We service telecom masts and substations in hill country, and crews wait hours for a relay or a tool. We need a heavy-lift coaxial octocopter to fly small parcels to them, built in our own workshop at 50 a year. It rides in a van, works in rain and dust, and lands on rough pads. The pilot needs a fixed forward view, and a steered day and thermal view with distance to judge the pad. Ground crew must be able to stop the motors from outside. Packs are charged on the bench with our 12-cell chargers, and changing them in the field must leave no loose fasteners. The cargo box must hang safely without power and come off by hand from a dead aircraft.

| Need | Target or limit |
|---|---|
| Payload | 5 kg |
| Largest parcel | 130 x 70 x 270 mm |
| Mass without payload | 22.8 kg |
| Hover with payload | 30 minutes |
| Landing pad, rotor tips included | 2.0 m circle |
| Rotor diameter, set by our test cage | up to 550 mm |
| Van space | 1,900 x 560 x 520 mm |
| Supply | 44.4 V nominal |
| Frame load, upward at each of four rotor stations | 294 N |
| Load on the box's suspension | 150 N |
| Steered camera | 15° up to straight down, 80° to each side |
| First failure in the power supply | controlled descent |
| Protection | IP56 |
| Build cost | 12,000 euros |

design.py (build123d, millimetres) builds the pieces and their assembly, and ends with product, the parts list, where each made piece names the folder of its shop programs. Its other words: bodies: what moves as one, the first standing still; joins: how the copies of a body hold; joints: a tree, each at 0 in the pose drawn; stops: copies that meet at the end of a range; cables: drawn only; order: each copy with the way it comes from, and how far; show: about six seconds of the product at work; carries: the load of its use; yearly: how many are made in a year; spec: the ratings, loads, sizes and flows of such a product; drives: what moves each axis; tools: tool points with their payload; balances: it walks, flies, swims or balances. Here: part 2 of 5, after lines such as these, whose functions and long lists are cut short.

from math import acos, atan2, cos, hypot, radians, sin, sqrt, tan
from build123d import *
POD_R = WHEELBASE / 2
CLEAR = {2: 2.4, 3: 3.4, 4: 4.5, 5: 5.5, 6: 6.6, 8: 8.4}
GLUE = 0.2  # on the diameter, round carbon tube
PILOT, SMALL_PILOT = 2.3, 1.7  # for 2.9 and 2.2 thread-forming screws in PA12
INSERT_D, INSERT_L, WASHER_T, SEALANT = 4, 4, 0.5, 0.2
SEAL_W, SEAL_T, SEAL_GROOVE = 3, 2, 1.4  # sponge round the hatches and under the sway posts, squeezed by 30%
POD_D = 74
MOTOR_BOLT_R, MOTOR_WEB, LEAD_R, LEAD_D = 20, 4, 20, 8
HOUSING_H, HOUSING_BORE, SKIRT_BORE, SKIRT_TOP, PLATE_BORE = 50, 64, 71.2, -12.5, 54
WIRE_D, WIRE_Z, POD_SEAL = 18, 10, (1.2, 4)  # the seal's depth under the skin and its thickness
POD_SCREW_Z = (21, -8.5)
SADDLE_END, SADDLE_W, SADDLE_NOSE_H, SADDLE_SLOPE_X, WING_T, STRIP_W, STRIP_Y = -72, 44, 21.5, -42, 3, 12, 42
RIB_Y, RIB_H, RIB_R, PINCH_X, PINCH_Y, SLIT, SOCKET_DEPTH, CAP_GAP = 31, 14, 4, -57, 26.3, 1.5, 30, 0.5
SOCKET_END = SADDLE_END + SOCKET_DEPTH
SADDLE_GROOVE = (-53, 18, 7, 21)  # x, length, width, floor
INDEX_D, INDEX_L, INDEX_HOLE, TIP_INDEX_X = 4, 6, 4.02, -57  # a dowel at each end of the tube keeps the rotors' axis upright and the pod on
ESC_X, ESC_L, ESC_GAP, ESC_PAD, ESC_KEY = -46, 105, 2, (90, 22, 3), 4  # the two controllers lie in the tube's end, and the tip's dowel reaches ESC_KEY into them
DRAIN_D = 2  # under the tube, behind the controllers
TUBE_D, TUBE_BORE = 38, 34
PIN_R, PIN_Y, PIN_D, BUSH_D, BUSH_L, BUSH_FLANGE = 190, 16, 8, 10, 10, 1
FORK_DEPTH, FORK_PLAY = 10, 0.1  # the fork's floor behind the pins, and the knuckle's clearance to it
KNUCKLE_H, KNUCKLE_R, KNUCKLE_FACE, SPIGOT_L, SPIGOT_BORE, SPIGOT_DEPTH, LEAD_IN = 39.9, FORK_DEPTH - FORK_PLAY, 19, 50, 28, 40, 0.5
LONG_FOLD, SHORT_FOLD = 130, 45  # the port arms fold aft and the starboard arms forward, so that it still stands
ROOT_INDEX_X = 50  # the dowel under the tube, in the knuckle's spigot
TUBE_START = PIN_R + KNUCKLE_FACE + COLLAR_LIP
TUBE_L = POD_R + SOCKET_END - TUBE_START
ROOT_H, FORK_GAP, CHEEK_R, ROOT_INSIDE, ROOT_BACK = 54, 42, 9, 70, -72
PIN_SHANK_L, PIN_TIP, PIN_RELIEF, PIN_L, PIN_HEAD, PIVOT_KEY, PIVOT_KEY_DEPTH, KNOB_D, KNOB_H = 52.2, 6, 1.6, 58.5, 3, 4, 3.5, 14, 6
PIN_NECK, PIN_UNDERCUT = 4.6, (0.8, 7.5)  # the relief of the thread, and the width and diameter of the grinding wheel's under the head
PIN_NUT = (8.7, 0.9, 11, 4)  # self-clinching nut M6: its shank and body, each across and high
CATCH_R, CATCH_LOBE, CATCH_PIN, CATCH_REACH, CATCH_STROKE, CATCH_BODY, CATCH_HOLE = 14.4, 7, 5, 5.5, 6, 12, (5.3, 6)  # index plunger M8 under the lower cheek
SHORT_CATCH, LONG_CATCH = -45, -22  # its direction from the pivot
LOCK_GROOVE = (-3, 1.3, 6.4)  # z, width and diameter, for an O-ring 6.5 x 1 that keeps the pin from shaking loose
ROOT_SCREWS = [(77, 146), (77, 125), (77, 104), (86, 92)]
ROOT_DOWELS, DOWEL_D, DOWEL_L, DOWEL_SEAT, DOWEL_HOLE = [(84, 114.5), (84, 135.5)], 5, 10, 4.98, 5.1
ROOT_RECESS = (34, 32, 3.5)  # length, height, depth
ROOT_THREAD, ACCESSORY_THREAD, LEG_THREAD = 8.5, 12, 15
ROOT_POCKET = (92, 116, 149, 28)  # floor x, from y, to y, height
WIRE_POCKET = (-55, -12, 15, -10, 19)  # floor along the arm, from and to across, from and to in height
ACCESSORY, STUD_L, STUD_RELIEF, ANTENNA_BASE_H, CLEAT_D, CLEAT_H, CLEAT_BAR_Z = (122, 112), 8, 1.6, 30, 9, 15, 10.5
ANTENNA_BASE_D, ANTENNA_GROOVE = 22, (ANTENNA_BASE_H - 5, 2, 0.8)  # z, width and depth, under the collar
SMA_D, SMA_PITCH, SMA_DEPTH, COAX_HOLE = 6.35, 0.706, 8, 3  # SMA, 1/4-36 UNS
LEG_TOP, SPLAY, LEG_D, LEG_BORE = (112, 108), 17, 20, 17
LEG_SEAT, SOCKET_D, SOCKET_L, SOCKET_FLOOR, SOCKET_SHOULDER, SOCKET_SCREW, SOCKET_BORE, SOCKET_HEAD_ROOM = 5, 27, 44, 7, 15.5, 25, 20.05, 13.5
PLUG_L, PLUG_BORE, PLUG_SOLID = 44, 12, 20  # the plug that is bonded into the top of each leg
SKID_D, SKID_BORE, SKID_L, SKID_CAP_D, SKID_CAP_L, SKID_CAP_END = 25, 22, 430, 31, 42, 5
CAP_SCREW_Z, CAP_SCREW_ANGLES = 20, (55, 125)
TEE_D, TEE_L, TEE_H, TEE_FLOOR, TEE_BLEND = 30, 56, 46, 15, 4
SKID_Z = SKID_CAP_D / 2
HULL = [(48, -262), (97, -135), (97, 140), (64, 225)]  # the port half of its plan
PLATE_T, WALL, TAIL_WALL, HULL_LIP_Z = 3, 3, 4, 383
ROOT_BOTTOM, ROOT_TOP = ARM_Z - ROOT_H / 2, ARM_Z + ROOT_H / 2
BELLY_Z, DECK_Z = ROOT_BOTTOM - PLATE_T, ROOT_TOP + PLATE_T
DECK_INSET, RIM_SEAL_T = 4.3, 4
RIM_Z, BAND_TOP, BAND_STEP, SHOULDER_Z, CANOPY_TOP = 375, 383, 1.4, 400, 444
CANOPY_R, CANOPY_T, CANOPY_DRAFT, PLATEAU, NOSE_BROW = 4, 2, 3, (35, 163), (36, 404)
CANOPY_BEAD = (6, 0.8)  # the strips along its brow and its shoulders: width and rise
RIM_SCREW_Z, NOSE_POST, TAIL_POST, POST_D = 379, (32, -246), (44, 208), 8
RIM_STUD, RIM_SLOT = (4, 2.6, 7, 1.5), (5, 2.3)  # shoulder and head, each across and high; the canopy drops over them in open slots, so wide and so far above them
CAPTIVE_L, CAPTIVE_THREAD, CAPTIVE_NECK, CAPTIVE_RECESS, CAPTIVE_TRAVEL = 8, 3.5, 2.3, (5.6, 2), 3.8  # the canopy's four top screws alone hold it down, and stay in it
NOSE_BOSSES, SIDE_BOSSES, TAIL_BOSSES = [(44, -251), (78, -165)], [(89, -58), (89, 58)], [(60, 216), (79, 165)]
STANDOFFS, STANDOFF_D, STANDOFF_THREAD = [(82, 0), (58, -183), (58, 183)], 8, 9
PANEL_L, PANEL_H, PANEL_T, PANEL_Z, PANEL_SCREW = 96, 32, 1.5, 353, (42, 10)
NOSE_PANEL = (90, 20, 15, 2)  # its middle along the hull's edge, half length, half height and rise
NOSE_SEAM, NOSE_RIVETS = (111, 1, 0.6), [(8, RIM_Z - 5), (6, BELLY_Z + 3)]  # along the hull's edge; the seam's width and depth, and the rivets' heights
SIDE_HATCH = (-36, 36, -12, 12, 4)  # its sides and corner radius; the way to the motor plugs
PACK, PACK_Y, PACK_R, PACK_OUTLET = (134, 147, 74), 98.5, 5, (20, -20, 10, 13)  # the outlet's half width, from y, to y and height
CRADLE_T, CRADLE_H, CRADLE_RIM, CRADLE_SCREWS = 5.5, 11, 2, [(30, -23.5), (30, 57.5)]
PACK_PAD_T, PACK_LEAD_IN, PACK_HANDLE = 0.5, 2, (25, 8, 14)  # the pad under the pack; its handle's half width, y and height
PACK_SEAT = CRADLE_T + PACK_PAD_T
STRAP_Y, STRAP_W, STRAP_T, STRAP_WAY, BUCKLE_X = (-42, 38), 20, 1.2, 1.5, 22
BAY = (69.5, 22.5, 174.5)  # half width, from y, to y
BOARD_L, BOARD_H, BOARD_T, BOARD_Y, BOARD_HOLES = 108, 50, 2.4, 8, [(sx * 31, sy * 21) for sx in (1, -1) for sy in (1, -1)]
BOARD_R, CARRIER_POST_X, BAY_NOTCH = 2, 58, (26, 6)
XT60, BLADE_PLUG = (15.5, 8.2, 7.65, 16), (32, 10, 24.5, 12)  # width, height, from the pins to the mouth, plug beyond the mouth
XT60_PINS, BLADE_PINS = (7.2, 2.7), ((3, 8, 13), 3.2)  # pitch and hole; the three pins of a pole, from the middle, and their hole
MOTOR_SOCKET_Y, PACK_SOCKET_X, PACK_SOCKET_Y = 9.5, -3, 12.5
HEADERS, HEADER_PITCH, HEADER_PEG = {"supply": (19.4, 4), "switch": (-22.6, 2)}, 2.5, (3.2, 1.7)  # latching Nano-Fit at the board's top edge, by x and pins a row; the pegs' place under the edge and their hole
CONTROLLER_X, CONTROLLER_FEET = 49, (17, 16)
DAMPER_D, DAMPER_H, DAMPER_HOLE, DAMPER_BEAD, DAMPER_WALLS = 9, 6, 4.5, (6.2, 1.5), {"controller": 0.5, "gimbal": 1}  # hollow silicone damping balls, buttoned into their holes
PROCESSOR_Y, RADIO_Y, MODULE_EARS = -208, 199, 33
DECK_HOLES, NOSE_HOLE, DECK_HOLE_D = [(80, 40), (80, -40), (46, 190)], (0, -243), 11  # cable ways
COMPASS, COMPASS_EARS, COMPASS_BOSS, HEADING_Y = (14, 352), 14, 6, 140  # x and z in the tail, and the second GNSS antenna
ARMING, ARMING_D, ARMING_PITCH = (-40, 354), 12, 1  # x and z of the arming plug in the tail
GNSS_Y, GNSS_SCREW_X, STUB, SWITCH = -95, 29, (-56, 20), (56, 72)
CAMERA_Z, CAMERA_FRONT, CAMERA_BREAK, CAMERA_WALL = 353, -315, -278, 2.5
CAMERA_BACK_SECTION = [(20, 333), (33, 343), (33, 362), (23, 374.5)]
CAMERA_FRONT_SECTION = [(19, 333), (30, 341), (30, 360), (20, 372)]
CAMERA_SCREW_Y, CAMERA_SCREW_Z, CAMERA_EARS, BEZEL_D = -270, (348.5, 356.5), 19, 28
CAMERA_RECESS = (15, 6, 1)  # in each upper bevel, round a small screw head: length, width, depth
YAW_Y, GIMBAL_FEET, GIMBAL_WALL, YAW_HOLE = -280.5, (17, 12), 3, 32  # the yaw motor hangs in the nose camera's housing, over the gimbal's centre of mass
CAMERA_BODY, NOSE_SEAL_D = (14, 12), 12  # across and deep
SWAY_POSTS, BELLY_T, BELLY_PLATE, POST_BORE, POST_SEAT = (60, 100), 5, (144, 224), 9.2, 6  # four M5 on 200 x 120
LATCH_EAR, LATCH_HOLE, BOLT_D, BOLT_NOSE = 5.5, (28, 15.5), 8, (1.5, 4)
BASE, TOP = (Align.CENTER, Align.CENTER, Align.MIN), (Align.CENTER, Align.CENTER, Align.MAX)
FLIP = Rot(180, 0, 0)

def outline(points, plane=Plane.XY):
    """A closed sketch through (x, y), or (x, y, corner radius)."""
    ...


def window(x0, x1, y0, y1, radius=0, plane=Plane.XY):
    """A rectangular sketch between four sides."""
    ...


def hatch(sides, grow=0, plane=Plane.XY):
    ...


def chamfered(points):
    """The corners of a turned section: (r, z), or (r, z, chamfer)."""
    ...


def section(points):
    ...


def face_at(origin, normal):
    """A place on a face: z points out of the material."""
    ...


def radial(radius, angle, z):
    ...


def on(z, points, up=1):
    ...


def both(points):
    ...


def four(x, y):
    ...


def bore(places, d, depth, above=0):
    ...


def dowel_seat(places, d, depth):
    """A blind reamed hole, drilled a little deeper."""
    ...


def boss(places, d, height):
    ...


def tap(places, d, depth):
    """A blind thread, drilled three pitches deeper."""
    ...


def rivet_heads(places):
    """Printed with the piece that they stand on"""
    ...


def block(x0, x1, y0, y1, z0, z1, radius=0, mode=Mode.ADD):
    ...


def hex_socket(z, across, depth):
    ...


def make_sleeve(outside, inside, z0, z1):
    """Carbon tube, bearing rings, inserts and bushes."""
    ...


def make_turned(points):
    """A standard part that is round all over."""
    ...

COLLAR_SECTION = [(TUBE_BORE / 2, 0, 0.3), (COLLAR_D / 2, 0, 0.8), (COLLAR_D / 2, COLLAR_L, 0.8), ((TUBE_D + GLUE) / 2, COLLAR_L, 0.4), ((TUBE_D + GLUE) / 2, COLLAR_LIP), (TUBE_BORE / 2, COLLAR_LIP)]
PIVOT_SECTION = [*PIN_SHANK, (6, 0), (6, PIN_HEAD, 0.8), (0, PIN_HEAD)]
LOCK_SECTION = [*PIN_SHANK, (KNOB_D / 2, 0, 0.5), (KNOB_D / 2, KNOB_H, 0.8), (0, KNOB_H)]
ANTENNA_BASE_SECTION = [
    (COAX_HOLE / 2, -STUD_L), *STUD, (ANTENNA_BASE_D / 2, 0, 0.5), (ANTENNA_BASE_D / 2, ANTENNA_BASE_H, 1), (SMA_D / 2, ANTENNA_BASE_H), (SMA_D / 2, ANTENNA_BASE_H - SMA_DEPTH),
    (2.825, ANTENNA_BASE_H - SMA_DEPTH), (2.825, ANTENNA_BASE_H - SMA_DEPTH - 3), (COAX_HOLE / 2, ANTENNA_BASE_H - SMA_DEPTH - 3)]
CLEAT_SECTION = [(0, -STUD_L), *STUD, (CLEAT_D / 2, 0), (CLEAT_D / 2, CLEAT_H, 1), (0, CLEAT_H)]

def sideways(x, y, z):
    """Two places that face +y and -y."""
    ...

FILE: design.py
def saddle_plan(half, nose_radius=0):
    """The block round the tube, and the wings that wrap half of the housing and end in two strips."""
    seat, wing, strip = POD_D / 2, POD_D / 2 + WING_T, STRIP_W / 2
    angle = atan2(STRIP_Y, -strip) + acos(wing / hypot(strip, STRIP_Y))
    corner, blend = (-sqrt(wing ** 2 - half ** 2), half), (wing * cos(angle), wing * sin(angle))
    with BuildSketch() as plan:
        with BuildLine():
            for side in (1, -1):
                a, b, *rest = [(x, side * y) for x, y in (corner, blend, (-strip, STRIP_Y), (strip, STRIP_Y), (strip, seat), (0, seat))]
                Line((SADDLE_END, side * half), a)
                RadiusArc(a, b, side * wing)
                Polyline(b, *rest)
            ThreePointArc((0, seat), (-seat, 0), (0, -seat))
            Line((SADDLE_END, half), (SADDLE_END, -half))
        make_face()
        fillet([v for v in plan.vertices() if abs(v.X - corner[0]) < 0.01], 7.5)
        if nose_radius:
            fillet(plan.vertices().group_by(Axis.X)[0], nose_radius)
    return plan.sketch


def saddle_groove():
    x, length, width, floor = SADDLE_GROOVE
    with BuildSketch(Plane.XY.offset(floor)) as groove:
        with Locations((x, 0)):
            SlotOverall(length, width)
    return groove.sketch


PINCH_SCREWS = [(PINCH_X, PINCH_Y), (PINCH_X, -PINCH_Y)]


def saddle():
    """The tip clamp and its cap, as if they were one."""
    half, mouth = HOUSING_H / 2, [face_at((SADDLE_END, 0, 0), (-1, 0, 0))]
    extrude(saddle_plan(SADDLE_W / 2), half, both=True)
    extrude(saddle_plan(RIB_Y, RIB_R), RIB_H / 2, both=True)  # lugs of the pinch screws
    for side in (1, -1):
        extrude(outline([(SADDLE_END, side * SADDLE_NOSE_H), (SADDLE_SLOPE_X, side * half), (SADDLE_END, side * half)], Plane.XZ), SADDLE_W / 2, both=True, mode=Mode.SUBTRACT)
    bore(mouth, TUBE_D, SOCKET_DEPTH)
    bore(mouth, TUBE_BORE, -SADDLE_END - 20)


def make_tip_clamp():
    with BuildPart() as clamp:
        saddle()
        extrude(saddle_groove(), HOUSING_H / 2, mode=Mode.SUBTRACT)
        block(SADDLE_END, SOCKET_END, -RIB_Y, RIB_Y, -HOUSING_H / 2, SLIT / 2, mode=Mode.SUBTRACT)  # room for the cap
        bore(on(RIB_H / 2, PINCH_SCREWS), CLEAR[4], RIB_H / 2)
        bore(on(HOUSING_H / 2, [(TIP_INDEX_X, 0)]), INDEX_HOLE, HOUSING_H / 2)
        for z in POD_SCREW_Z:
            bore(sideways(0, STRIP_Y, z), CLEAR[4], 6)
    return clamp.part


def make_clamp_cap():
    """It is fitted upside down, under the tube."""
    with BuildPart() as cap:
        saddle()
        block(SADDLE_END, SOCKET_END - CAP_GAP, -RIB_Y, RIB_Y, SLIT / 2, HOUSING_H / 2, mode=Mode.INTERSECT)
        bore(on(RIB_H / 2, PINCH_SCREWS), 4, RIB_H / 2)
    return cap.part


def heel(side, fold, length):
    """The corners of the flat behind a pin that meets the fork when the arm has folded."""
    out = radians(180 - fold)
    foot = (KNUCKLE_R * cos(out), PIN_Y + KNUCKLE_R * sin(out))
    return (foot[0], side * foot[1]), (foot[0] + length * sin(out), side * (foot[1] - length * cos(out)))


def knuckle_plan(front, z=0):
    neck = TUBE_BORE / 2
    out = radians(180 - LONG_FOLD)
    long_foot, long_tip = heel(-1, LONG_FOLD, (PIN_Y + KNUCKLE_R * sin(out) - neck) / cos(out))
    short_foot, short_tip = heel(1, SHORT_FOLD, 9)
    with BuildSketch(Plane.XY.offset(z)) as plan:
        with BuildLine():
            RadiusArc((-KNUCKLE_R, PIN_Y), short_foot, KNUCKLE_R)
            Polyline(short_foot, short_tip, (KNUCKLE_FACE - 4, neck), (front, neck), (front, -neck), long_tip, long_foot)
            RadiusArc(long_foot, (-KNUCKLE_R, -PIN_Y), KNUCKLE_R)
            Line((-KNUCKLE_R, -PIN_Y), (-KNUCKLE_R, PIN_Y))
        make_face()
        for corner, radius in ((short_tip, 3), ((KNUCKLE_FACE - 4, neck), 5.5), (long_tip, 5.2)):
            fillet(plan.vertices().sort_by_distance((*corner, 0))[0], radius)
    return plan.sketch


KNUCKLE_PINS = [(0, -PIN_Y), (0, PIN_Y)]  # the long fold turns on the first and locks on the second, the short fold the other way


def about_pivot(long, angle):
    """A point of the catch's circle, along and across the arm."""
    return (CATCH_R * cos(radians(angle)), KNUCKLE_PINS[not long][1] + CATCH_R * sin(radians(angle)))


# A folded arm is held by the catch in one of these holes. Spread, the catch stands in the other hole of the short fold, or beside the heel of the long one, as a second lock.
SHORT_CATCH_HOLES, LONG_CATCH_HOLES = [about_pivot(False, SHORT_CATCH - fold) for fold in (0, SHORT_FOLD)], [about_pivot(True, LONG_CATCH + LONG_FOLD)]
ROOT_INDEX = face_at((ROOT_INDEX_X, 0, TUBE_BORE / 2), (0, 0, 1))


def make_knuckle():
    with BuildPart() as knuckle:
        extrude(knuckle_plan(KNUCKLE_FACE), KNUCKLE_H / 2, both=True)
        boss([face_at((KNUCKLE_FACE, 0, 0), (1, 0, 0))], TUBE_BORE - GLUE, SPIGOT_L)
        tip = [face_at((KNUCKLE_FACE + SPIGOT_L, 0, 0), (1, 0, 0))]
        chamfer(knuckle.faces().sort_by(Axis.X)[-1].edges(), LEAD_IN)
        bore(tip, SPIGOT_BORE, SPIGOT_DEPTH)
        bore(tip, WIRE_D, SPIGOT_L + KNUCKLE_FACE + KNUCKLE_R)
        bore(on(KNUCKLE_H / 2, KNUCKLE_PINS), BUSH_D, KNUCKLE_H)
        bore(on(KNUCKLE_H / 2, LONG_CATCH_HOLES) + on(-KNUCKLE_H / 2, SHORT_CATCH_HOLES, -1), *CATCH_HOLE)
        bore([ROOT_INDEX], INDEX_HOLE, TUBE_BORE)
    return knuckle.part


def make_arm_tube():
    """Bought cut to length and drilled in one jig; x points down on the aircraft."""
    with BuildPart() as tube:
        add(make_sleeve(TUBE_D, TUBE_BORE, 0, TUBE_L))
        bore([radial(TUBE_D / 2, 0, PIN_R + ROOT_INDEX_X - TUBE_START), radial(TUBE_D / 2, 180, POD_R + TIP_INDEX_X - TUBE_START)], INDEX_HOLE, 4)
        bore([radial(TUBE_D / 2, 0, POD_R + ESC_X - ESC_L - DRAIN_D - TUBE_START)], DRAIN_D, 4)
    return tube.part


CATCH_TOP, CATCH_COLLAR = (ROOT_H - FORK_GAP) / 2, (6.5, 1.5)


def make_catch_body():
    """Index plunger; its hexagon bears on z = 0, and its spring isn't drawn."""
    with BuildPart() as body:
        with BuildSketch():
            RegularPolygon(5, 6, major_radius=False)
        extrude(amount=-CATCH_BODY)
        Cylinder(4, CATCH_TOP, align=BASE)
        bore(on(CATCH_TOP, [(0, 0)]), CATCH_PIN + 0.06, CATCH_TOP + CATCH_BODY)
        bore(on(0, [(0, 0)]), CATCH_COLLAR[0] + 0.1, CATCH_COLLAR[1] + CATCH_STROKE)
    return body.part


def make_catch_pin():
    """With its pull ring."""
    r, collar, end = CATCH_PIN / 2, CATCH_COLLAR[0] / 2, -CATCH_BODY - 4
    with BuildPart() as pin:
        revolve(section([(0, end), (r, end, 0.5), (r, -CATCH_COLLAR[1]), (collar, -CATCH_COLLAR[1]), (collar, 0), (r, 0), (r, CATCH_TOP + CATCH_REACH, 0.6), (0, CATCH_TOP + CATCH_REACH)]), Axis.Z)
        with Locations(Pos(0, 0, end - 6) * Rot(0, 90, 0)):
            Torus(8, 0.75)
    return pin.part


def make_tube_collar():
    with BuildPart() as collar:
        revolve(section(COLLAR_SECTION), Axis.Z)
    return collar.part


def pin_grooves(*more):
    """Each by its upper side, its width and its diameter."""
    for top, width, d in ((-PIN_SHANK_L, PIN_RELIEF, PIN_NECK), (0, *PIN_UNDERCUT), *more):
        revolve(window(d / 2, PIN_D, top - width, top, plane=Plane.XZ), Axis.Z, mode=Mode.SUBTRACT)


def make_pivot_pin():
    with BuildPart() as pin:
        revolve(section(PIVOT_SECTION), Axis.Z)
        pin_grooves()
        hex_socket(PIN_HEAD, PIVOT_KEY, PIVOT_KEY_DEPTH)
        bore(on(PIN_HEAD, [(0, 0)]), PIVOT_KEY, PIVOT_KEY_DEPTH + 1.5)
    return pin.part


def make_lock_pin():
    z, width, d = LOCK_GROOVE
    with BuildPart() as pin:
        revolve(section(LOCK_SECTION), Axis.Z)  # the knob is knurled
        pin_grooves((z + width / 2, width, d))
    return pin.part


def diagonal(along, across):
    """From the rear port arm's hinge line to the aircraft's plan."""
    return ((PIN_R + along - across) / sqrt(2), (PIN_R + along + across) / sqrt(2))


ROOT_PINS = [diagonal(*p) for p in KNUCKLE_PINS]
ROOT_FRONT = ROOT_PINS[1][1] + CHEEK_R
ROOT_PLAN = [
    (ROOT_INSIDE, ROOT_FRONT, 2), (ROOT_PINS[1][0] + CHEEK_R * tan(radians(22.5)), ROOT_FRONT, CHEEK_R), (*diagonal(CHEEK_R, -PIN_Y - CHEEK_R), CHEEK_R),
    diagonal(-FORK_DEPTH, -PIN_Y - CHEEK_R), (*diagonal(ROOT_BACK, -15), 1), (ROOT_INSIDE, (PIN_R + ROOT_BACK) * sqrt(2) - ROOT_INSIDE, 2)]
FORK_FLOOR = Plane((*diagonal(-FORK_DEPTH, 0), 0), x_dir=(-1, 1, 0), z_dir=(1, 1, 0))
FLANK_ENDS = [Vector(*p[:2]) for p in ROOT_PLAN[3:5]]
ROOT_FLANK = Plane(FLANK_ENDS[0] * 0.65 + FLANK_ENDS[1] * 0.35, x_dir=FLANK_ENDS[0] - FLANK_ENDS[1], z_dir=(FLANK_ENDS[0] - FLANK_ENDS[1]).cross(Vector(0, 0, 1)))
LEG_MOUTH = Pos(*LEG_TOP, -ROOT_H / 2) * Rot(0, -SPLAY, 0)  # z runs up the leg


def fork_gap():
    return window(-42, 56, -FORK_GAP / 2, FORK_GAP / 2, 7.5, FORK_FLOOR)


def wire_pocket():
    return window(*WIRE_POCKET[1:], 7.5, FORK_FLOOR)


def root_pocket():
    floor, y0, y1, high = ROOT_POCKET
    return window(y0, y1, -high / 2, high / 2, 5.5, Plane.YZ.offset(floor))


def root_recess():
    length, height, _ = ROOT_RECESS
    return window(-length / 2, length / 2, -height / 2, height / 2, 5.5, ROOT_FLANK)


def catch_spot(long):
    return diagonal(*about_pivot(long, LONG_CATCH if long else SHORT_CATCH))


def cheek_plan(long):
    """The root's plan with the lower cheek drawn out round the catch: its edge runs from circle to circle, like a belt."""
    catch = (Vector(*catch_spot(long)), CATCH_LOBE)
    circles = [(Vector(*ROOT_PLAN[3]), 0), *([] if long else [(Vector(*ROOT_PINS[0]), CHEEK_R)]), catch, (Vector(*ROOT_PINS[1]), CHEEK_R), (Vector(ROOT_INSIDE, ROOT_FRONT), 0)]
    normals = [atan2((b - a).Y, (b - a).X) - acos((ra - rb) / (b - a).length) for (a, ra), (b, rb) in zip(circles, circles[1:])]
    corners = []
    for (centre, radius), before, after in zip(circles[1:], normals, normals[1:]):
        half = (after - before) % radians(360) / 2
        corners.append((centre.X + radius / cos(half) * cos(before + half), centre.Y + radius / cos(half) * sin(before + half), radius))
    return [ROOT_PLAN[0], *reversed(corners), *ROOT_PLAN[3:]]


def arm_root(long):
    """The origin is the middle of the aircraft at arm height."""
    shank, shank_h, *_ = PIN_NUT
    with BuildPart() as root:
        extrude(outline(ROOT_PLAN), ROOT_H / 2, both=True)
        extrude(outline(cheek_plan(long), Plane.XY.offset(-ROOT_H / 2)), (ROOT_H - FORK_GAP) / 2)
        extrude(fork_gap(), 40, mode=Mode.SUBTRACT)
        extrude(wire_pocket(), WIRE_POCKET[0] + FORK_DEPTH, mode=Mode.SUBTRACT)
        bore([Location(FORK_FLOOR)], WIRE_D, -ROOT_BACK)
        extrude(root_pocket(), ROOT_INSIDE - ROOT_POCKET[0], mode=Mode.SUBTRACT)
        extrude(root_recess(), -ROOT_RECESS[2], mode=Mode.SUBTRACT)
        bore(on(ROOT_H / 2, ROOT_PINS), PIN_D, ROOT_H)  # reamed through both cheeks
        bore(on(-ROOT_H / 2, ROOT_PINS, -1), shank, shank_h + 0.1)
        bore(on(-ROOT_H / 2, [catch_spot(long)], -1), 8, CATCH_TOP)
        bore(on(ROOT_H / 2, [ACCESSORY]), 6, ACCESSORY_THREAD)
        tap(on(ROOT_H / 2, ROOT_SCREWS) + on(-ROOT_H / 2, ROOT_SCREWS, -1), 4, ROOT_THREAD)
        dowel_seat(on(ROOT_H / 2, ROOT_DOWELS) + on(-ROOT_H / 2, ROOT_DOWELS, -1), DOWEL_SEAT, DOWEL_L - PLATE_T)
        seat = [LEG_MOUTH * Pos(0, 0, LEG_SEAT) * FLIP]
        bore(seat, SOCKET_D, 0, above=2 * LEG_SEAT)
        bore(seat, 8, LEG_THREAD)
    return root.part


def make_arm_root_a():
    """Rear port and front starboard, with the short fold."""
    return arm_root(False)


def make_arm_root_b():
    """Front port and rear starboard, with the long fold."""
    with BuildPart() as root:
        add(mirror(arm_root(True), Plane.XZ, mode=Mode.PRIVATE))
    return root.part


# Where the leads cross an arm root: across, height, diameter. Each motor has two supply cores and a CAN pair on its own side; one arm also has the rod antenna's coax
MOTOR_WAYS, COAX_WAY = [(2.6, 2.6, 4.4), (2.6, -2.6, 4.4), (6.2, 0, 2)], (0, 6.2, 1.8)
ARM_WAYS = [(side * across, z, d) for across, z, d in MOTOR_WAYS for side in (1, -1)]


def make_grommet(ways, d=WIRE_D):
    """A bought rubber plug for a hole of d; z runs out along the leads."""
    with BuildPart() as grommet:
        revolve(section([(0, -1), (d / 2 + 1, -1), (d / 2 + 1, 0), (d / 2, 0), (d / 2, 6, 0.5), (0, 6)]), Axis.Z)
        for across, z, lead_d in ways:
            bore(on(6, [(-z, across)]), lead_d, 7)
    return grommet.part


def make_antenna_base():
    z, width, depth = ANTENNA_GROOVE
    with BuildPart() as base:
        revolve(section(ANTENNA_BASE_SECTION), Axis.Z)
        revolve(window(ANTENNA_BASE_D / 2 - depth, ANTENNA_BASE_D, z, z + width, plane=Plane.XZ), Axis.Z, mode=Mode.SUBTRACT)
    return base.part


SMA_HEX, SMA_TOP = 2, 9


def make_antenna_jack():
    """SMA jack with a thread behind its hexagon, and a pigtail."""
    with BuildPart() as jack:
        revolve(section([(0, -6), (SMA_D / 2, -6, 0.4), (SMA_D / 2, SMA_TOP, 0.4), (0, SMA_TOP)]), Axis.Z)
        with BuildSketch():
            RegularPolygon(4, 6, major_radius=False)
        extrude(amount=SMA_HEX)
    return jack.part


def make_rod_antenna():
    """Its SMA coupling screws over the jack, and its skirt covers the hexagon."""
    return make_turned([(4.75, 0.3), (5.5, 0.3), (5.5, 46, 1), (0, 46), (0, SMA_TOP), (SMA_D / 2, SMA_TOP), (SMA_D / 2, SMA_HEX + 1.5), (4.75, SMA_HEX + 1.5)])


def make_tether_post():
    with BuildPart() as post:
        revolve(section(CLEAT_SECTION), Axis.Z)
        bore([face_at((5, 0, CLEAT_BAR_Z), (1, 0, 0))], 4.02, 10)
    return post.part


# ================================================================ landing gear
SOCKET_SECTION = [
    (CLEAR[8] / 2, 0), (SOCKET_D / 2 - 0.025, 0, 0.6), (SOCKET_D / 2 - 0.025, 10 - SOCKET_L), (SOCKET_D / 2 + 1, 9 - SOCKET_L), (SOCKET_D / 2 + 1, -SOCKET_L, 1),
    (SOCKET_BORE / 2, -SOCKET_L, 0.5), (SOCKET_BORE / 2, -SOCKET_SHOULDER), (SOCKET_HEAD_ROOM / 2, -SOCKET_SHOULDER), (SOCKET_HEAD_ROOM / 2, -SOCKET_FLOOR), (CLEAR[8] / 2, -SOCKET_FLOOR)]
PLUG_R = (LEG_BORE - GLUE) / 2
LEG_PLUG_SECTION = [(0, 0), (PLUG_R, 0, 0.4), (PLUG_R, -PLUG_L, 0.8), (PLUG_BORE / 2, -PLUG_L), (PLUG_BORE / 2, -PLUG_SOLID), (0, -PLUG_SOLID)]
LEG_PLUG_THREAD = radial(PLUG_R, -90, SOCKET_SHOULDER - SOCKET_SCREW)
SKID_CAP_SECTION = [(0, 0), (SKID_CAP_D / 2, 0, 1.5), (SKID_CAP_D / 2, SKID_CAP_L, 1), (SKID_D / 2 + 0.05, SKID_CAP_L, 0.5), (SKID_D / 2 + 0.05, SKID_CAP_END), (0, SKID_CAP_END)]
LEG_REACH = (ROOT_BOTTOM - SKID_Z) / cos(radians(SPLAY))
LEG_L = LEG_REACH + LEG_SEAT - SOCKET_SHOULDER - TEE_FLOOR
SKID_X = LEG_TOP[0] + LEG_REACH * sin(radians(SPLAY))


def make_leg_socket():
    with BuildPart() as socket:
        revolve(section(SOCKET_SECTION), Axis.Z)
        bore([radial(SOCKET_D / 2, -90, -SOCKET_SCREW)], CLEAR[4], 5)
    return socket.part


def make_leg():
    """Bought ground, cut to length and drilled."""
    with BuildPart() as leg:
        add(make_sleeve(LEG_D, LEG_BORE, 0, LEG_L))
        bore([radial(LEG_D / 2, -90, LEG_L + SOCKET_SHOULDER - SOCKET_SCREW)], CLEAR[4], 3)
    return leg.part


def make_leg_plug():
    """It backs the tube past the socket's mouth, and the leg's screw draws it and the tube tight against the socket's wall."""
    with BuildPart() as plug:
        revolve(section(LEG_PLUG_SECTION), Axis.Z)
        bore([LEG_PLUG_THREAD], 4, LEG_BORE)
    return plug.part

def make_skid_tee():
    with BuildPart() as tee:
        revolve(outline(chamfered([(0, -TEE_L / 2), (TEE_D / 2, -TEE_L / 2, 0.8), (TEE_D / 2, TEE_L / 2, 0.8), (0, TEE_L / 2)])), Axis.Y)
        revolve(section([(0, 0), (SOCKET_D / 2, 0), (SOCKET_D / 2, TEE_H - 4), (SOCKET_D / 2 + 0.7, TEE_H - 3), (SOCKET_D / 2 + 0.7, TEE_H, 0.8), (0, TEE_H)]), Axis.Z)
        fillet(tee.edges().filter_by(GeomType.BSPLINE), TEE_BLEND)
        bore([face_at((0, TEE_L / 2, 0), (0, 1, 0))], SKID_D + 0.3, TEE_L)
        bore(on(TEE_H, [(0, 0)]), LEG_D + 0.3, TEE_H - TEE_FLOOR)
    return tee.part


def make_skid_cap():
    with BuildPart() as cap:
        revolve(section(SKID_CAP_SECTION), Axis.Z)
        bore([radial(SKID_CAP_D / 2, a, CAP_SCREW_Z) for a in CAP_SCREW_ANGLES], 3, 5)
    return cap.part


# ================================================================ centre frame, hull and canopy
def plan(inset):
    """The hull's plan, drawn in by inset; port side first, from the nose."""
    points = HULL + [(-x, y) for x, y in reversed(HULL)]
    out = []
    for k, p in enumerate(points):
        a, b = (Vector(q[1] - o[1], o[0] - q[0]).normalized() for o, q in ((points[k - 1], p), (p, points[(k + 1) % len(points)])))
        corner = Vector(*p) - (a + b) * (inset / (1 + a.dot(b)))
        out.append((corner.X, corner.Y))
    return out


def plan_sketch(inset, z, radius=0):
    return outline([(*p, radius) if radius else p for p in plan(inset)], Plane.XY.offset(z))


def on_hull(edge, along, z, side=1, out=0, lean=0):
    """A place on the hull's skin, along from the start of an edge of its plan (-1 is the nose)."""
    points = plan(0)
    a, b = Vector(*points[edge]), Vector(*points[edge + 1])
    way = (b - a).normalized()
    normal = Vector(way.Y, -way.X, 0)
    spot, normal = a + way * along + normal * out, normal + Vector(0, 0, tan(radians(lean)))
    return Location(Plane((side * spot.X, spot.Y, z), x_dir=(side * way.X, way.Y, 0), z_dir=(side * normal.X, normal.Y, normal.Z)))


def core_inset(z):
    """The canopy is a faceted core, rounded off by CANOPY_R."""
    return CANOPY_R - (SHOULDER_Z - z) * tan(radians(CANOPY_DRAFT))


CORE_TOP = CANOPY_TOP - CANOPY_R
BROW = (NOSE_BROW[0], plan(core_inset(NOSE_BROW[1]))[0][1], NOSE_BROW[1])


def canopy_core(bottom):
    cheek = Vector(*plan(core_inset(SHOULDER_Z + 3))[0]) * 0.65 + Vector(*plan(core_inset(SHOULDER_Z + 3))[1]) * 0.35
    half = [*[(*p, bottom) for p in plan(core_inset(bottom))[:4]], (*plan(core_inset(SHOULDER_Z - 3))[0], SHOULDER_Z - 3), BROW, (cheek.X, cheek.Y, SHOULDER_Z + 3),
            *[(*p, SHOULDER_Z) for p in plan(CANOPY_R)[1:4]], (PLATEAU[0], -PLATEAU[1], CORE_TOP), (*PLATEAU, CORE_TOP)]
    return [(side * x, y, z) for x, y, z in half for side in (1, -1)]


def canopy_bead(a, b, towards):
    """A flat strip that lies on the core along its edge from a to b, on the facet that rises towards a point on the plateau's edge."""
    (width, rise), a, b = CANOPY_BEAD, Vector(a), Vector(b)
    along = (b - a).normalized()
    slope = Vector(towards) - a
    slope = (slope - along * slope.dot(along)).normalized()
    ends = [a + along * 2, b - along * 2]
    return [tuple(end + slope * up + Vector(0, 0, z)) for end in ends for up, z in ((2, rise), (2 + width, rise), (2 + width, -2))]


def canopy_skin(radius, bottom=RIM_Z - 10):
    """All that lies within radius of the core, of the band at its rim and of its beads."""
    band = [(*p, z) for z in (bottom - 1, BAND_TOP) for p in plan(core_inset(z) - BAND_STEP)]
    beads = [canopy_bead(*[(side * BROW[0], *BROW[1:]) for side in (1, -1)], (0, -PLATEAU[1], CORE_TOP)),
             *[canopy_bead(*[(side * x, y, SHOULDER_Z) for x, y in plan(CANOPY_R)[1:3]], (side * PLATEAU[0], 0, CORE_TOP)) for side in (1, -1)]]
    with BuildPart() as skin:
        for points in (canopy_core(bottom), band, *beads):
            add(offset(ConvexPolyhedron(points, mode=Mode.PRIVATE), radius, mode=Mode.PRIVATE))
    return skin.part


def on_canopy(x, y, depth=0):
    """The place on the canopy's top facets over (x, y), depth under the skin."""
    shoulder = plan(CANOPY_R)
    facets = [((0, 0, CORE_TOP), (0, 0, 1)), ((0, -PLATEAU[1], CORE_TOP), (0, BROW[2] - CORE_TOP, -PLATEAU[1] - BROW[1])),
              ((0, PLATEAU[1], CORE_TOP), (0, CORE_TOP - SHOULDER_Z, shoulder[3][1] - PLATEAU[1]))]
    facets += [((side * PLATEAU[0], 0, CORE_TOP), (side * (CORE_TOP - SHOULDER_Z), 0, shoulder[1][0] - PLATEAU[0])) for side in (1, -1)]
    spots = []
    for origin, normal in facets:
        n = Vector(normal).normalized()
        spots.append(((n.dot(Vector(origin)) + CANOPY_R - n.X * x - n.Y * y) / n.Z, n))
    z, n = min(spots, key=lambda spot: spot[0])
    return Location(Plane((x, y, z), x_dir=Vector(0, 1, 0).cross(n), z_dir=n)) * Pos(0, 0, -depth)


BAND_OUT = BAND_STEP + CANOPY_R - core_inset(RIM_SCREW_Z) + CANOPY_R * (1 / cos(radians(CANOPY_DRAFT)) - 1)


def rim_places(spots):
    return [on_hull(edge, along, RIM_SCREW_Z, side, BAND_OUT, CANOPY_DRAFT) for edge, along, side in spots]


NOSE_RIM = rim_places([(edge, along, side) for edge, along in ((-1, 86), (0, 14)) for side in (1, -1)])
SIDE_RIM = rim_places([(1, -HULL[1][1], side) for side in (1, -1)])
TAIL_RIM = rim_places([(3, 24, side) for side in (1, -1)])
NOSE_TOPS, TAIL_TOPS = ([on_canopy(*p) for p in both([post])] for post in (NOSE_POST, TAIL_POST))
RIM_STUDS, CANOPY_SCREWS = [place * Pos(0, 0, -CANOPY_T) for place in NOSE_RIM + SIDE_RIM + TAIL_RIM], NOSE_TOPS + TAIL_TOPS
CANOPY_INSERTS = RIM_STUDS + [place * Pos(0, 0, -CANOPY_T - CAPTIVE_RECESS[1]) for place in CANOPY_SCREWS]
GNSS_SCREWS = [on_canopy(*p) for p in both([(GNSS_SCREW_X, GNSS_Y)])]
SWITCH_PLACE, STUB_PLACE = on_canopy(*SWITCH, -SEALANT), on_canopy(*STUB, -SEALANT)
HULL_VENTS = [on_hull(0, 14, 342, side) for side in (1, -1)]
SIDE_WALL_END, NOTCH_TOP, SWITCH_HOLE, STUB_HOLE = 74, ROOT_TOP + 0.5, 8.2, 8


def root_clearances(z, gap):
    """The four arm roots in plan, with a gap round them."""
    with BuildSketch(Plane.XY.offset(z)) as roots:
        for sx, sy in four(1, 1):
            Polygon(*[(sx * p[0], sy * p[1]) for p in ROOT_PLAN], align=None)
        offset(amount=gap, kind=Kind.INTERSECTION)
    return roots.sketch


def canopy_notches():
    return [window(sx * 82, sx * 106, sy * SIDE_WALL_END, sy * (ROOT_FRONT + 0.6), 3.5, Plane.XY.offset(NOTCH_TOP)) for sx, sy in four(1, 1)]


def rim_slot(stud):
    """The top of the slot over a stud; x runs out through the canopy's wall."""
    out = Plane(stud).z_dir
    return Plane((stud.position.X, stud.position.Y, RIM_SCREW_Z + RIM_SLOT[1]), x_dir=(out.X, out.Y, 0), z_dir=(0, 0, 1))


def make_canopy():
    with BuildPart() as canopy:
        add(canopy_skin(CANOPY_R))
        add(canopy_skin(CANOPY_R - CANOPY_T), mode=Mode.SUBTRACT)
        split(bisect_by=Plane.XY.offset(RIM_Z))
        for notch in canopy_notches():
            extrude(notch, RIM_Z - NOTCH_TOP, mode=Mode.SUBTRACT)
        for stud in RIM_STUDS:
            extrude(window(-2, 2 * CANOPY_T, -RIM_SLOT[0] / 2, RIM_SLOT[0] / 2, plane=rim_slot(stud)), RIM_Z - RIM_SCREW_Z - RIM_SLOT[1], mode=Mode.SUBTRACT)
        bore(CANOPY_SCREWS + GNSS_SCREWS, CLEAR[3], CANOPY_T + 1, above=1)
        bore([SWITCH_PLACE], SWITCH_HOLE, CANOPY_T + 1, above=1)
        bore([STUB_PLACE], STUB_HOLE, CANOPY_T + 1, above=1)
    return canopy.part


def hull_wall(y0, y1, bosses, rim, wall=WALL):
    """A length of the hull's wall, with its lip under the canopy, its screw bosses and its pads."""
    extrude(plan_sketch(0, BELLY_Z, 2), HULL_LIP_Z - BELLY_Z)
    extrude(plan_sketch(2, HULL_LIP_Z), ROOT_TOP - HULL_LIP_Z)
    extrude(plan_sketch(WALL, BELLY_Z), PLATE_T, mode=Mode.SUBTRACT)
    extrude(plan_sketch(wall, ROOT_BOTTOM), HULL_LIP_Z - WALL - ROOT_BOTTOM, mode=Mode.SUBTRACT)
    extrude(plan_sketch(2 * WALL, BELLY_Z), ROOT_TOP - BELLY_Z, mode=Mode.SUBTRACT)
    block(-120 if len(rim) > 1 else 0, 120, y0, y1, BELLY_Z, ROOT_TOP, mode=Mode.INTERSECT)
    boss(on(ROOT_BOTTOM, bosses), 11.5, 12)
    bore(on(ROOT_BOTTOM, bosses, -1), PILOT, 9)
    pads = [place * Pos(0, 0, -CANOPY_T) for place in rim]
    boss([pad * FLIP for pad in pads], 7.6, 8)
    bore(pads, INSERT_D, INSERT_L + 2)


def canopy_posts(tops):
    """Posts that pass through the upper plate and carry the canopy's top screws."""
    for top in tops:
        x, y, z = (top * Pos(0, 0, -CANOPY_T - 3)).position
        boss(on(ROOT_TOP - 4, [(x, y)]), POST_D + 2, z + 8 - ROOT_TOP + 4)
        bore([top * Pos(0, 0, -CANOPY_T)], 3 * POST_D, 0, above=15)
        bore([top * Pos(0, 0, -CANOPY_T)], *CAPTIVE_RECESS)
        bore([top * Pos(0, 0, -CANOPY_T)], INSERT_D, CAPTIVE_RECESS[1] + INSERT_L + 1)


POST_HOLES = [tuple((top * Pos(0, 0, -CANOPY_T - 3)).position)[:2] for top in NOSE_TOPS + TAIL_TOPS]
CAMERA_SCREWS = [face_at((side * CAMERA_BACK_SECTION[1][0], CAMERA_SCREW_Y, z), (side, 0, 0)) for z in CAMERA_SCREW_Z for side in (1, -1)]


def make_nose_hull():
    lug = CAMERA_BACK_SECTION[1][0] - CAMERA_WALL
    with BuildPart() as hull:
        hull_wall(HULL[0][1] - 1, -ROOT_FRONT - 0.2, both(NOSE_BOSSES), NOSE_RIM)
        for side in (1, -1):
            block(side * 24, side * 45, HULL[0][1] + 4, NOSE_POST[1] + 8, ROOT_TOP - 4, ROOT_TOP)
            block(side * (lug - 7), side * (lug - 0.2), HULL[0][1] + 1, CAMERA_SCREW_Y - 5, CAMERA_SCREW_Z[0] - 3.5, CAMERA_SCREW_Z[1] + 3.5)
            along, x, z, rise = NOSE_PANEL
            panel = on_hull(0, along, PANEL_Z, side)
            extrude(window(-x, x, -z, z, 3, Plane(panel)), rise, taper=20)
            rivet_heads([panel * Pos(*p, rise) for p in four(x - 4, z - 4)] + [on_hull(0, *spot, side) for spot in NOSE_RIVETS])
            along, width, depth = NOSE_SEAM
            extrude(window(-width / 2, width / 2, BELLY_Z - RIM_Z, RIM_Z - BELLY_Z, plane=Plane(on_hull(0, along, BELLY_Z, side))), -depth, mode=Mode.SUBTRACT)
        canopy_posts(NOSE_TOPS)
        bore(CAMERA_SCREWS, PILOT, 12)
        bore([face_at((0, HULL[0][1], CAMERA_Z), (0, -1, 0))], NOSE_SEAL_D, WALL)
        bore(HULL_VENTS, 4.3, WALL + 1)
    return hull.part


COMPASS_PLACE = Pos(COMPASS[0], HULL[3][1] - TAIL_WALL - COMPASS_BOSS, COMPASS[1]) * Rot(90, 0, 0)
COMPASS_SEATS = [COMPASS_PLACE * Pos(*p) for p in both([(COMPASS_EARS, 0)])]
ARMING_PLACE = Pos(ARMING[0], HULL[3][1], ARMING[1]) * Rot(-90, 0, 0)


def make_tail_hull():
    with BuildPart() as hull:
        hull_wall(ROOT_FRONT + 0.2, HULL[3][1] + 1, both(TAIL_BOSSES), TAIL_RIM, TAIL_WALL)
        for side in (1, -1):
            block(side * 34, side * 58, TAIL_POST[1] - 9, HULL[3][1] - 4, ROOT_TOP - 4, ROOT_TOP)
        canopy_posts(TAIL_TOPS)
        boss([seat * FLIP for seat in COMPASS_SEATS], 6, COMPASS_BOSS + 1)
        bore(COMPASS_SEATS, SMALL_PILOT, 8.4)
        bore([ARMING_PLACE], ARMING_D + 0.4, TAIL_WALL)
    return hull.part


PANEL_PLANE = Plane.YZ.offset(HULL[1][0]).shift_origin((HULL[1][0], 0, PANEL_Z))
PANEL_SCREWS = [Location(PANEL_PLANE) * Pos(*p) for p in four(*PANEL_SCREW)]


def make_side_wall():
    with BuildPart() as wall:
        hull_wall(-SIDE_WALL_END, SIDE_WALL_END, SIDE_BOSSES, SIDE_RIM[:1])
        extrude(root_clearances(BELLY_Z, SEALANT), ROOT_TOP - BELLY_Z, mode=Mode.SUBTRACT)
        boss([place * FLIP for place in PANEL_SCREWS], 6.5, 9.5)
        extrude(hatch(SIDE_HATCH, 0, PANEL_PLANE), -WALL, mode=Mode.SUBTRACT)
        extrude(hatch(SIDE_HATCH, SEAL_W, PANEL_PLANE), -SEAL_GROOVE, mode=Mode.SUBTRACT)
        bore(PANEL_SCREWS, PILOT, 8.7)
    return wall.part


def holes(points, d):
    with Locations(*points):
        Circle(d / 2, mode=Mode.SUBTRACT)


def make_side_panel():
    with BuildPart() as panel:
        with BuildSketch():
            RectangleRounded(PANEL_L, PANEL_H, 3)
            holes(four(*PANEL_SCREW), 3.2)
        extrude(amount=PANEL_T)
    return panel.part


FRAME_SCREWS = [p for x, y in ROOT_SCREWS for p in four(x, y)] + both(STANDOFFS)
FRAME_DOWELS = [p for x, y in ROOT_DOWELS for p in four(x, y)]
WALL_SCREWS = both(NOSE_BOSSES + SIDE_BOSSES + TAIL_BOSSES)
CARRIER_SCREWS = both([(CARRIER_POST_X, 0)])
CRADLE_HOLES = [(x, side * (PACK_Y + y)) for side in (-1, 1) for x, y in both(CRADLE_SCREWS)]
GIMBAL_DAMPERS = [(x, YAW_Y + y) for x, y in four(*GIMBAL_FEET)]
CONTROLLER_DAMPERS = [(CONTROLLER_X + x, y) for x, y in four(*CONTROLLER_FEET)]
MODULE_SCREWS = both([(MODULE_EARS, PROCESSOR_Y), (MODULE_EARS, RADIO_Y - 8)])


def make_lower_plate():
    with BuildPart() as plate:
        with BuildSketch():
            add(plan_sketch(WALL + 0.3, 0, 3))
            holes(FRAME_SCREWS + CRADLE_HOLES, CLEAR[4])
            holes(WALL_SCREWS + CARRIER_SCREWS, 3.2)
            holes(FRAME_DOWELS, DOWEL_HOLE)
            holes(four(*SWAY_POSTS), 6.4)  # self-clinching nuts
            holes([LATCH_HOLE], LEAD_D)
        extrude(amount=PLATE_T)
    return plate.part


def make_upper_plate():
    (half, y0, y1), (notch, spine) = BAY, BAY_NOTCH
    with BuildPart() as plate:
        with BuildSketch():
            add(plan_sketch(DECK_INSET, 0, 3))
            for side in (1, -1):
                add(outline([(x, side * y, r) for x, y, r in ((half, y0, 5), (half, y1, 5), (-half, y1, 5), (-half, y0, 5), (-notch, y0, 2), (-notch, spine, 2), (notch, spine, 2), (notch, y0, 2))]), mode=Mode.SUBTRACT)
            holes(FRAME_SCREWS, CLEAR[4])
            holes(FRAME_DOWELS, DOWEL_HOLE)
            holes(CARRIER_SCREWS, 3.2)
            holes(CONTROLLER_DAMPERS, DAMPER_HOLE)
            holes(MODULE_SCREWS, 3)  # M3
            holes(POST_HOLES, POST_D + 2.6)
            holes(both(DECK_HOLES) + [NOSE_HOLE], DECK_HOLE_D)
        extrude(amount=PLATE_T)
    return plate.part


STANDOFF_SECTION = [(0, 0), (STANDOFF_D / 2, 0, 0.4), (STANDOFF_D / 2, ROOT_H, 0.4), (0, ROOT_H)]


def make_standoff():
    with BuildPart() as standoff:
        revolve(section(STANDOFF_SECTION), Axis.Z)
        tap(on(0, [(0, 0)], -1) + on(ROOT_H, [(0, 0)]), 4, STANDOFF_THREAD)
    return standoff.part


def make_canopy_seal():
    """It runs round the upper plate's edge, and the canopy's side squeezes it to 2.9."""
    with BuildPart() as seal:
        extrude(plan_sketch(DECK_INSET - RIM_SEAL_T, 0, 3), PLATE_T)
        extrude(plan_sketch(DECK_INSET, 0, 3), PLATE_T, mode=Mode.SUBTRACT)
    return seal.part


# ================================================================ supply and avionics
CRADLE_X, CRADLE_Y = PACK[0] / 2 + CRADLE_RIM, PACK[1] / 2 + CRADLE_RIM
CRADLE_WINDOWS = [(x0, x1, y0, y1) for x0, x1 in ((-62, -38), (-22, 22), (38, 62)) for y0, y1 in ((-69, -57), (53, 69))] + [(x0, x1, -26, 22) for x0, x1 in ((-52, -38), (-22, 22), (38, 52))]
CRADLE_NUT_ROOM = both([(SWAY_POSTS[0], SWAY_POSTS[1] - PACK_Y)])


def cradle_plan():
    """Notched for the straps."""
    with BuildSketch() as plan:
        RectangleRounded(2 * CRADLE_X, 2 * CRADLE_Y, PACK_R + CRADLE_RIM)
        with Locations(*both([(PACK[0] / 2 + 5, y) for y in STRAP_Y])):
            RectangleRounded(10, STRAP_W + 8, 3.5, mode=Mode.SUBTRACT)
    return plan.sketch


def cradle_pocket():
    return window(-PACK[0] / 2 - 0.5, PACK[0] / 2 + 0.5, -PACK[1] / 2 - 0.5, PACK[1] / 2 + 0.5, PACK_R + 0.5, Plane.XY.offset(CRADLE_T))


def strap_way(y):
    return window(-CRADLE_X - 8, CRADLE_X + 8, y - STRAP_W / 2 - 1, y + STRAP_W / 2 + 1, 5.5)


def make_battery_cradle():
    """It stays in the aircraft with the two straps under it, seats the pack, and leads its heat into the lower plate, which is the hull's skin."""
    with BuildPart() as cradle:
        extrude(cradle_plan(), CRADLE_H)
        extrude(cradle_pocket(), CRADLE_H, mode=Mode.SUBTRACT)
        for y in STRAP_Y:
            extrude(strap_way(y), STRAP_WAY, mode=Mode.SUBTRACT)
        for sides in CRADLE_WINDOWS:
            block(*sides, 0, CRADLE_T, 3.5, mode=Mode.SUBTRACT)
        bore(on(CRADLE_T, both(CRADLE_SCREWS)), 4, CRADLE_T)
        bore(on(CRADLE_T, CRADLE_NUT_ROOM), 10, CRADLE_T)
    return cradle.part


def make_pack_pad():
    with BuildPart() as pad:
        block(-PACK[0] / 2, PACK[0] / 2, -PACK[1] / 2, PACK[1] / 2, 0, PACK_PAD_T, PACK_R)
    return pad.part


def make_battery():
    """With the canopy off, its plug pulled and its straps open, it lifts out by its handle, and is charged on the bench."""
    (w, l, h), (x, y0, y1, high), (half, y, rise) = PACK, PACK_OUTLET, PACK_HANDLE
    with BuildPart() as pack:
        Box(w, l, h, align=BASE)
        fillet(pack.edges().filter_by(Axis.Z) + pack.edges().group_by(Axis.Z)[-1], PACK_R)
        chamfer(pack.edges().group_by(Axis.Z)[0], PACK_LEAD_IN)
        block(-x, x, y0, y1, h, h + high, 3)  # protection board, fuse, lead outlet and charging port
        for inset, mode in ((0, Mode.ADD), (2, Mode.SUBTRACT)):
            side, top = half - inset, h + rise - inset
            extrude(outline([(-side, h), (side, h), (side, top, 6 - inset), (-side, top, 6 - inset)], Plane.XZ.offset(-y)), 6, both=True, mode=mode)
    return pack.part


def make_battery_strap():
    """It opens on top, where its end is drawn back through the buckle and closed by hook and loop."""
    w, _, h = PACK
    with BuildPart() as strap:
        for grow, mode in ((STRAP_T, Mode.ADD), (0, Mode.SUBTRACT)):
            x, z0, z1 = w / 2 + grow, STRAP_WAY - grow, PACK_SEAT + h + grow
            extrude(outline([(-x, z0), (x, z0), (x, z1, PACK_R + grow), (-x, z1, PACK_R + grow)], Plane.XZ), STRAP_W / 2, both=True, mode=mode)
        block(BUCKLE_X, BUCKLE_X + 8, -STRAP_W / 2 - 2, STRAP_W / 2 + 2, PACK_SEAT + h, PACK_SEAT + h + 2 * STRAP_T, 1.5)
    return strap.part


def make_board_carrier():
    with BuildPart() as carrier:
        Box(2 * CARRIER_POST_X, 3, ROOT_H)
        with Locations(*CARRIER_SCREWS):
            Box(8, 9, ROOT_H)
        for x, z in BOARD_HOLES:
            boss([face_at((x, -BOARD_Y, z), (0, 1, 0))], 6.5, 2 * BOARD_Y)
            bore([face_at((x, BOARD_Y, z), (0, 1, 0))], PILOT, 2 * BOARD_Y)
        bore(on(ROOT_H / 2, CARRIER_SCREWS) + on(-ROOT_H / 2, CARRIER_SCREWS, -1), PILOT, 9)
    return carrier.part


def make_power_board():
    with BuildPart() as board:
        with BuildSketch():
            RectangleRounded(BOARD_L, BOARD_H, BOARD_R)
            holes(BOARD_HOLES, 3.2)
            holes([(PACK_SOCKET_X + side * x, PACK_SOCKET_Y) for x in BLADE_PINS[0] for side in (1, -1)], BLADE_PINS[1])
            holes([(x + side * (pins - 1) * HEADER_PITCH / 2, BOARD_H / 2 - HEADER_PEG[0]) for x, pins in HEADERS.values() for side in (1, -1)], HEADER_PEG[1])
            holes([p for side in (1, -1) for p in four(BOARD_L / 2 - XT60[2], MOTOR_SOCKET_Y + side * XT60_PINS[0] / 2)], XT60_PINS[1])
        extrude(amount=BOARD_T)
    return board.part


def make_motor_socket():
    """XT60PW-F; its nose faces +y and its shoulder lies on y = 0."""
    width, high, reach, _ = XT60
    with BuildPart() as socket:
        block(-width / 2, width / 2, -reach - 2, 0, 0, high)
        block(0.85 - width / 2, width / 2 - 0.85, 0, 7.7, 0.85, high - 0.85)
        boss(on(0, both([(XT60_PINS[0] / 2, -reach)]), -1), XT60_PINS[1] - 0.1, BOARD_T + 1.5)
    return socket.part


def make_motor_plug():
    """XT60"""
    width, high, _, length = XT60
    with BuildPart() as plug:
        block(-width / 2, width / 2, 0, length, 0, high)
        chamfer(plug.faces().sort_by(Axis.Y)[-1].edges(), 1)
        block(0.85 - width / 2, width / 2 - 0.85, 0, 7.9, 0.85, high - 0.85, mode=Mode.SUBTRACT)
    return plug.part


def make_pack_socket():
    """Three 80 A blades to each pole; its mouth faces +y and lies on y = 0."""
    width, high, reach, _ = BLADE_PLUG
    with BuildPart() as socket:
        block(-width / 2, width / 2, -reach - 2.5, 0, 0, high)
        block(1 - width / 2, width / 2 - 3, -10.5, 0, 1, high - 1, mode=Mode.SUBTRACT)  # off centre, as its key
        boss(on(0, both([(x, -reach) for x in BLADE_PINS[0]]), -1), BLADE_PINS[1] - 0.1, BOARD_T + 1.5)
    return socket.part


def make_pack_plug():
    width, high, _, length = BLADE_PLUG
    with BuildPart() as plug:
        block(-width / 2, width / 2, 0, length, 0, high)
        chamfer(plug.faces().sort_by(Axis.Y)[-1].edges(), 1)
        block(1 - width / 2, width / 2 - 3, -10.3, 0, 1, high - 1)
    return plug.part


MOTOR_SOCKETS = [Pos(side * BOARD_L / 2, y, BOARD_T) * Rot(0, 0, -90 * side) for side in (1, -1) for y in (MOTOR_SOCKET_Y, -MOTOR_SOCKET_Y)]
PACK_SOCKET = Pos(PACK_SOCKET_X, PACK_SOCKET_Y + BLADE_PLUG[2], BOARD_T)


def make_flight_controller():
    x, y = CONTROLLER_FEET
    with BuildPart() as unit:
        block(-x - 4, x + 4, -y - 4, y + 4, 0, 3, 3)
        block(-x - 4, x + 4, -y + 4, y - 4, 3, 12, 2)
        block(-x + 4, x - 4, -y - 4, y + 4, 3, 18, 2)
        bore(on(3, four(x, y)), DAMPER_HOLE, 3)
    return unit.part


def flanged_case(length, height, ears):
    block(-MODULE_EARS - 5, MODULE_EARS + 5, ears - 6, ears + 6, 0, 3, 3)
    block(-MODULE_EARS + 5, MODULE_EARS - 5, -length / 2, length / 2, 0, height, 3)
    bore(on(3, both([(MODULE_EARS, ears)])), CLEAR[3], 3)


def make_image_processor():
    with BuildPart() as unit:
        flanged_case(46, 20, 0)
        with Locations((0, 0, 20)):
            with GridLocations(7, 1, 7, 1):
                Box(3.5, 46, 4, align=TOP, mode=Mode.SUBTRACT)
    return unit.part


def make_radio():
    with BuildPart() as unit:
        flanged_case(32, 14, -8)
    return unit.part


def make_gnss_receiver():
    with BuildPart() as unit:
        block(-GNSS_SCREW_X - 5, GNSS_SCREW_X + 5, -22, 22, -12, 0, 8)
        bore(on(0, both([(GNSS_SCREW_X, 0)])), 3, 6)
    return unit.part


def make_heading_antenna():
    with BuildPart() as unit:
        block(-18, 18, -18, 18, -9, 0, 4)
    return unit.part


def make_compass():
    with BuildPart() as unit:
        block(-COMPASS_EARS - 3, COMPASS_EARS + 3, -4, 4, 0, 2, 2)
        block(4 - COMPASS_EARS, COMPASS_EARS - 4, -8, 8, 0, 8, 2)
        bore(on(2, both([(COMPASS_EARS, 0)])), 2.4, 2)
    return unit.part


ARMING_BACK, ARMING_FLANGE, ARMING_MOUTH = -14, 3.5, 11


def make_arming_socket():
    """Its flange lies on a gasket, and z = 0 is the hull's skin."""
    r = ARMING_D / 2
    return make_turned([(0, ARMING_BACK), (r, ARMING_BACK, 0.6), (r, 1), (r + 2.5, 1), (r + 2.5, ARMING_FLANGE), (r, ARMING_FLANGE), (r, ARMING_MOUTH, 0.6), (0, ARMING_MOUTH)])


def make_arming_plug():
    """It holds a link for each power board; its sleeve latches, and lets go when it is pulled."""
    r = ARMING_D / 2
    return make_turned([(r, ARMING_FLANGE), (r + 2, ARMING_FLANGE), (r + 2, 16), (r, 18), (r, 22), (r + 2, 23), (r + 2, 26, 1), (0, 26), (0, ARMING_MOUTH + 0.2), (r, ARMING_MOUTH + 0.2)])


def make_switch_guard():
    with BuildPart() as guard:
        with BuildSketch():
            Ellipse(17, 12)
        with BuildSketch(Plane.XY.offset(5)):
            Ellipse(15.5, 10.5)
        loft()
        bore(on(5, [(0, 0)]), 14, 2.5)
        bore(on(5, [(0, 0)]), 8.3, 5)
    return guard.part


STUB_SEAT_H = 6


def make_stub_antenna():
    """A grooved foot, a waist and a cap."""
    return make_turned([(0, -5), (3.2, -5), (3.2, 0), (6.5, 0), (6.5, 1.5), (7.5, 1.5, 0.4), (7.5, 5, 0.8), (5.5, 5), (5.5, 12), (6.5, 12), (6.5, 15, 1), (0, 15)])


def make_stub_seat():
    """Stands the stub antenna upright on the sloping facet; the origin lies on the canopy's skin."""
    with BuildPart() as seat:
        revolve(section([(0, -10), (8.5, -10), (8.5, STUB_SEAT_H, 1), (0, STUB_SEAT_H)]), Axis.Z)
        split(bisect_by=Plane((0, 0, 0), z_dir=Plane(STUB_PLACE).z_dir))
        bore(on(STUB_SEAT_H, [(0, 0)]), 6.7, 20)
    return seat.part


# ================================================================ nose camera and gimbal
def camera_section(points, y, inset=0):
    with BuildSketch(Plane.XZ.offset(-y)) as sketch:
        Polygon(*points, *[(-x, z) for x, z in reversed(points)], align=None)
        if inset:
            offset(amount=-inset, kind=Kind.INTERSECTION)
    return sketch.sketch


CAMERA_FACE = face_at((0, CAMERA_FRONT, CAMERA_Z), (0, -1, 0))
CAMERA_SEAT, CAMERA_FLOOR = CAMERA_FRONT + 12, CAMERA_BACK_SECTION[0][1] + CAMERA_WALL
CAMERA_EAR_PLACES = [face_at((side * CAMERA_EARS, CAMERA_SEAT, CAMERA_Z), (0, 1, 0)) for side in (1, -1)]
BEZEL_SECTION = [(7.5, -6), (12.45, -6, 0.4), (12.45, 0), (BEZEL_D / 2, 0), (BEZEL_D / 2, 1.5, 0.5), (11.5, 1.5), (10.1, -0.5), (10.1, -4), (7.5, -4)]


def make_camera_housing():
    with BuildPart() as housing:
        for wall, mode in ((0, Mode.ADD), (CAMERA_WALL, Mode.SUBTRACT)):
            rows = ((CAMERA_BACK_SECTION, HULL[0][1]), (CAMERA_BACK_SECTION, CAMERA_BREAK), (CAMERA_FRONT_SECTION, CAMERA_FRONT + 2 * wall))
            loft([camera_section(points, y, wall) for points, y in rows], ruled=True, mode=mode)
            if not wall:
                chamfer(housing.faces().sort_by(Axis.Y)[0].edges(), 1.2)
        (x0, z0), (x1, z1) = CAMERA_BACK_SECTION[2:]
        length, width, depth = CAMERA_RECESS
        for side in (1, -1):
            bevel = Plane((side * (x0 + 2 * x1) / 3, HULL[0][1], (z0 + 2 * z1) / 3), x_dir=(0, -1, 0), z_dir=(side * (z1 - z0), 0, x0 - x1))
            extrude(window(-width, length, -width / 2, width / 2, 2.5, bevel), -depth, mode=Mode.SUBTRACT)
            rivet_heads([Location(bevel) * Pos(length - width / 2, 0, -depth)])
        boss([place * FLIP for place in CAMERA_EAR_PLACES], 6, 8)
        bore(CAMERA_EAR_PLACES, SMALL_PILOT, 8.5)
        bore([CAMERA_FACE], 25.2, 6)
        bore(CAMERA_SCREWS, 3.2, CAMERA_WALL)
        bore(on(CAMERA_FLOOR, [(0, YAW_Y)]), YAW_HOLE, CAMERA_WALL)  # it drains the housing too
        bore(on(CAMERA_FLOOR, GIMBAL_DAMPERS), DAMPER_D - 1, 0, above=DAMPER_H / 2)
        bore(on(CAMERA_FLOOR, GIMBAL_DAMPERS), DAMPER_HOLE, CAMERA_WALL)
    return housing.part


def make_lens_bezel():
    with BuildPart() as bezel:
        revolve(section(BEZEL_SECTION), Axis.Z)
    return bezel.part
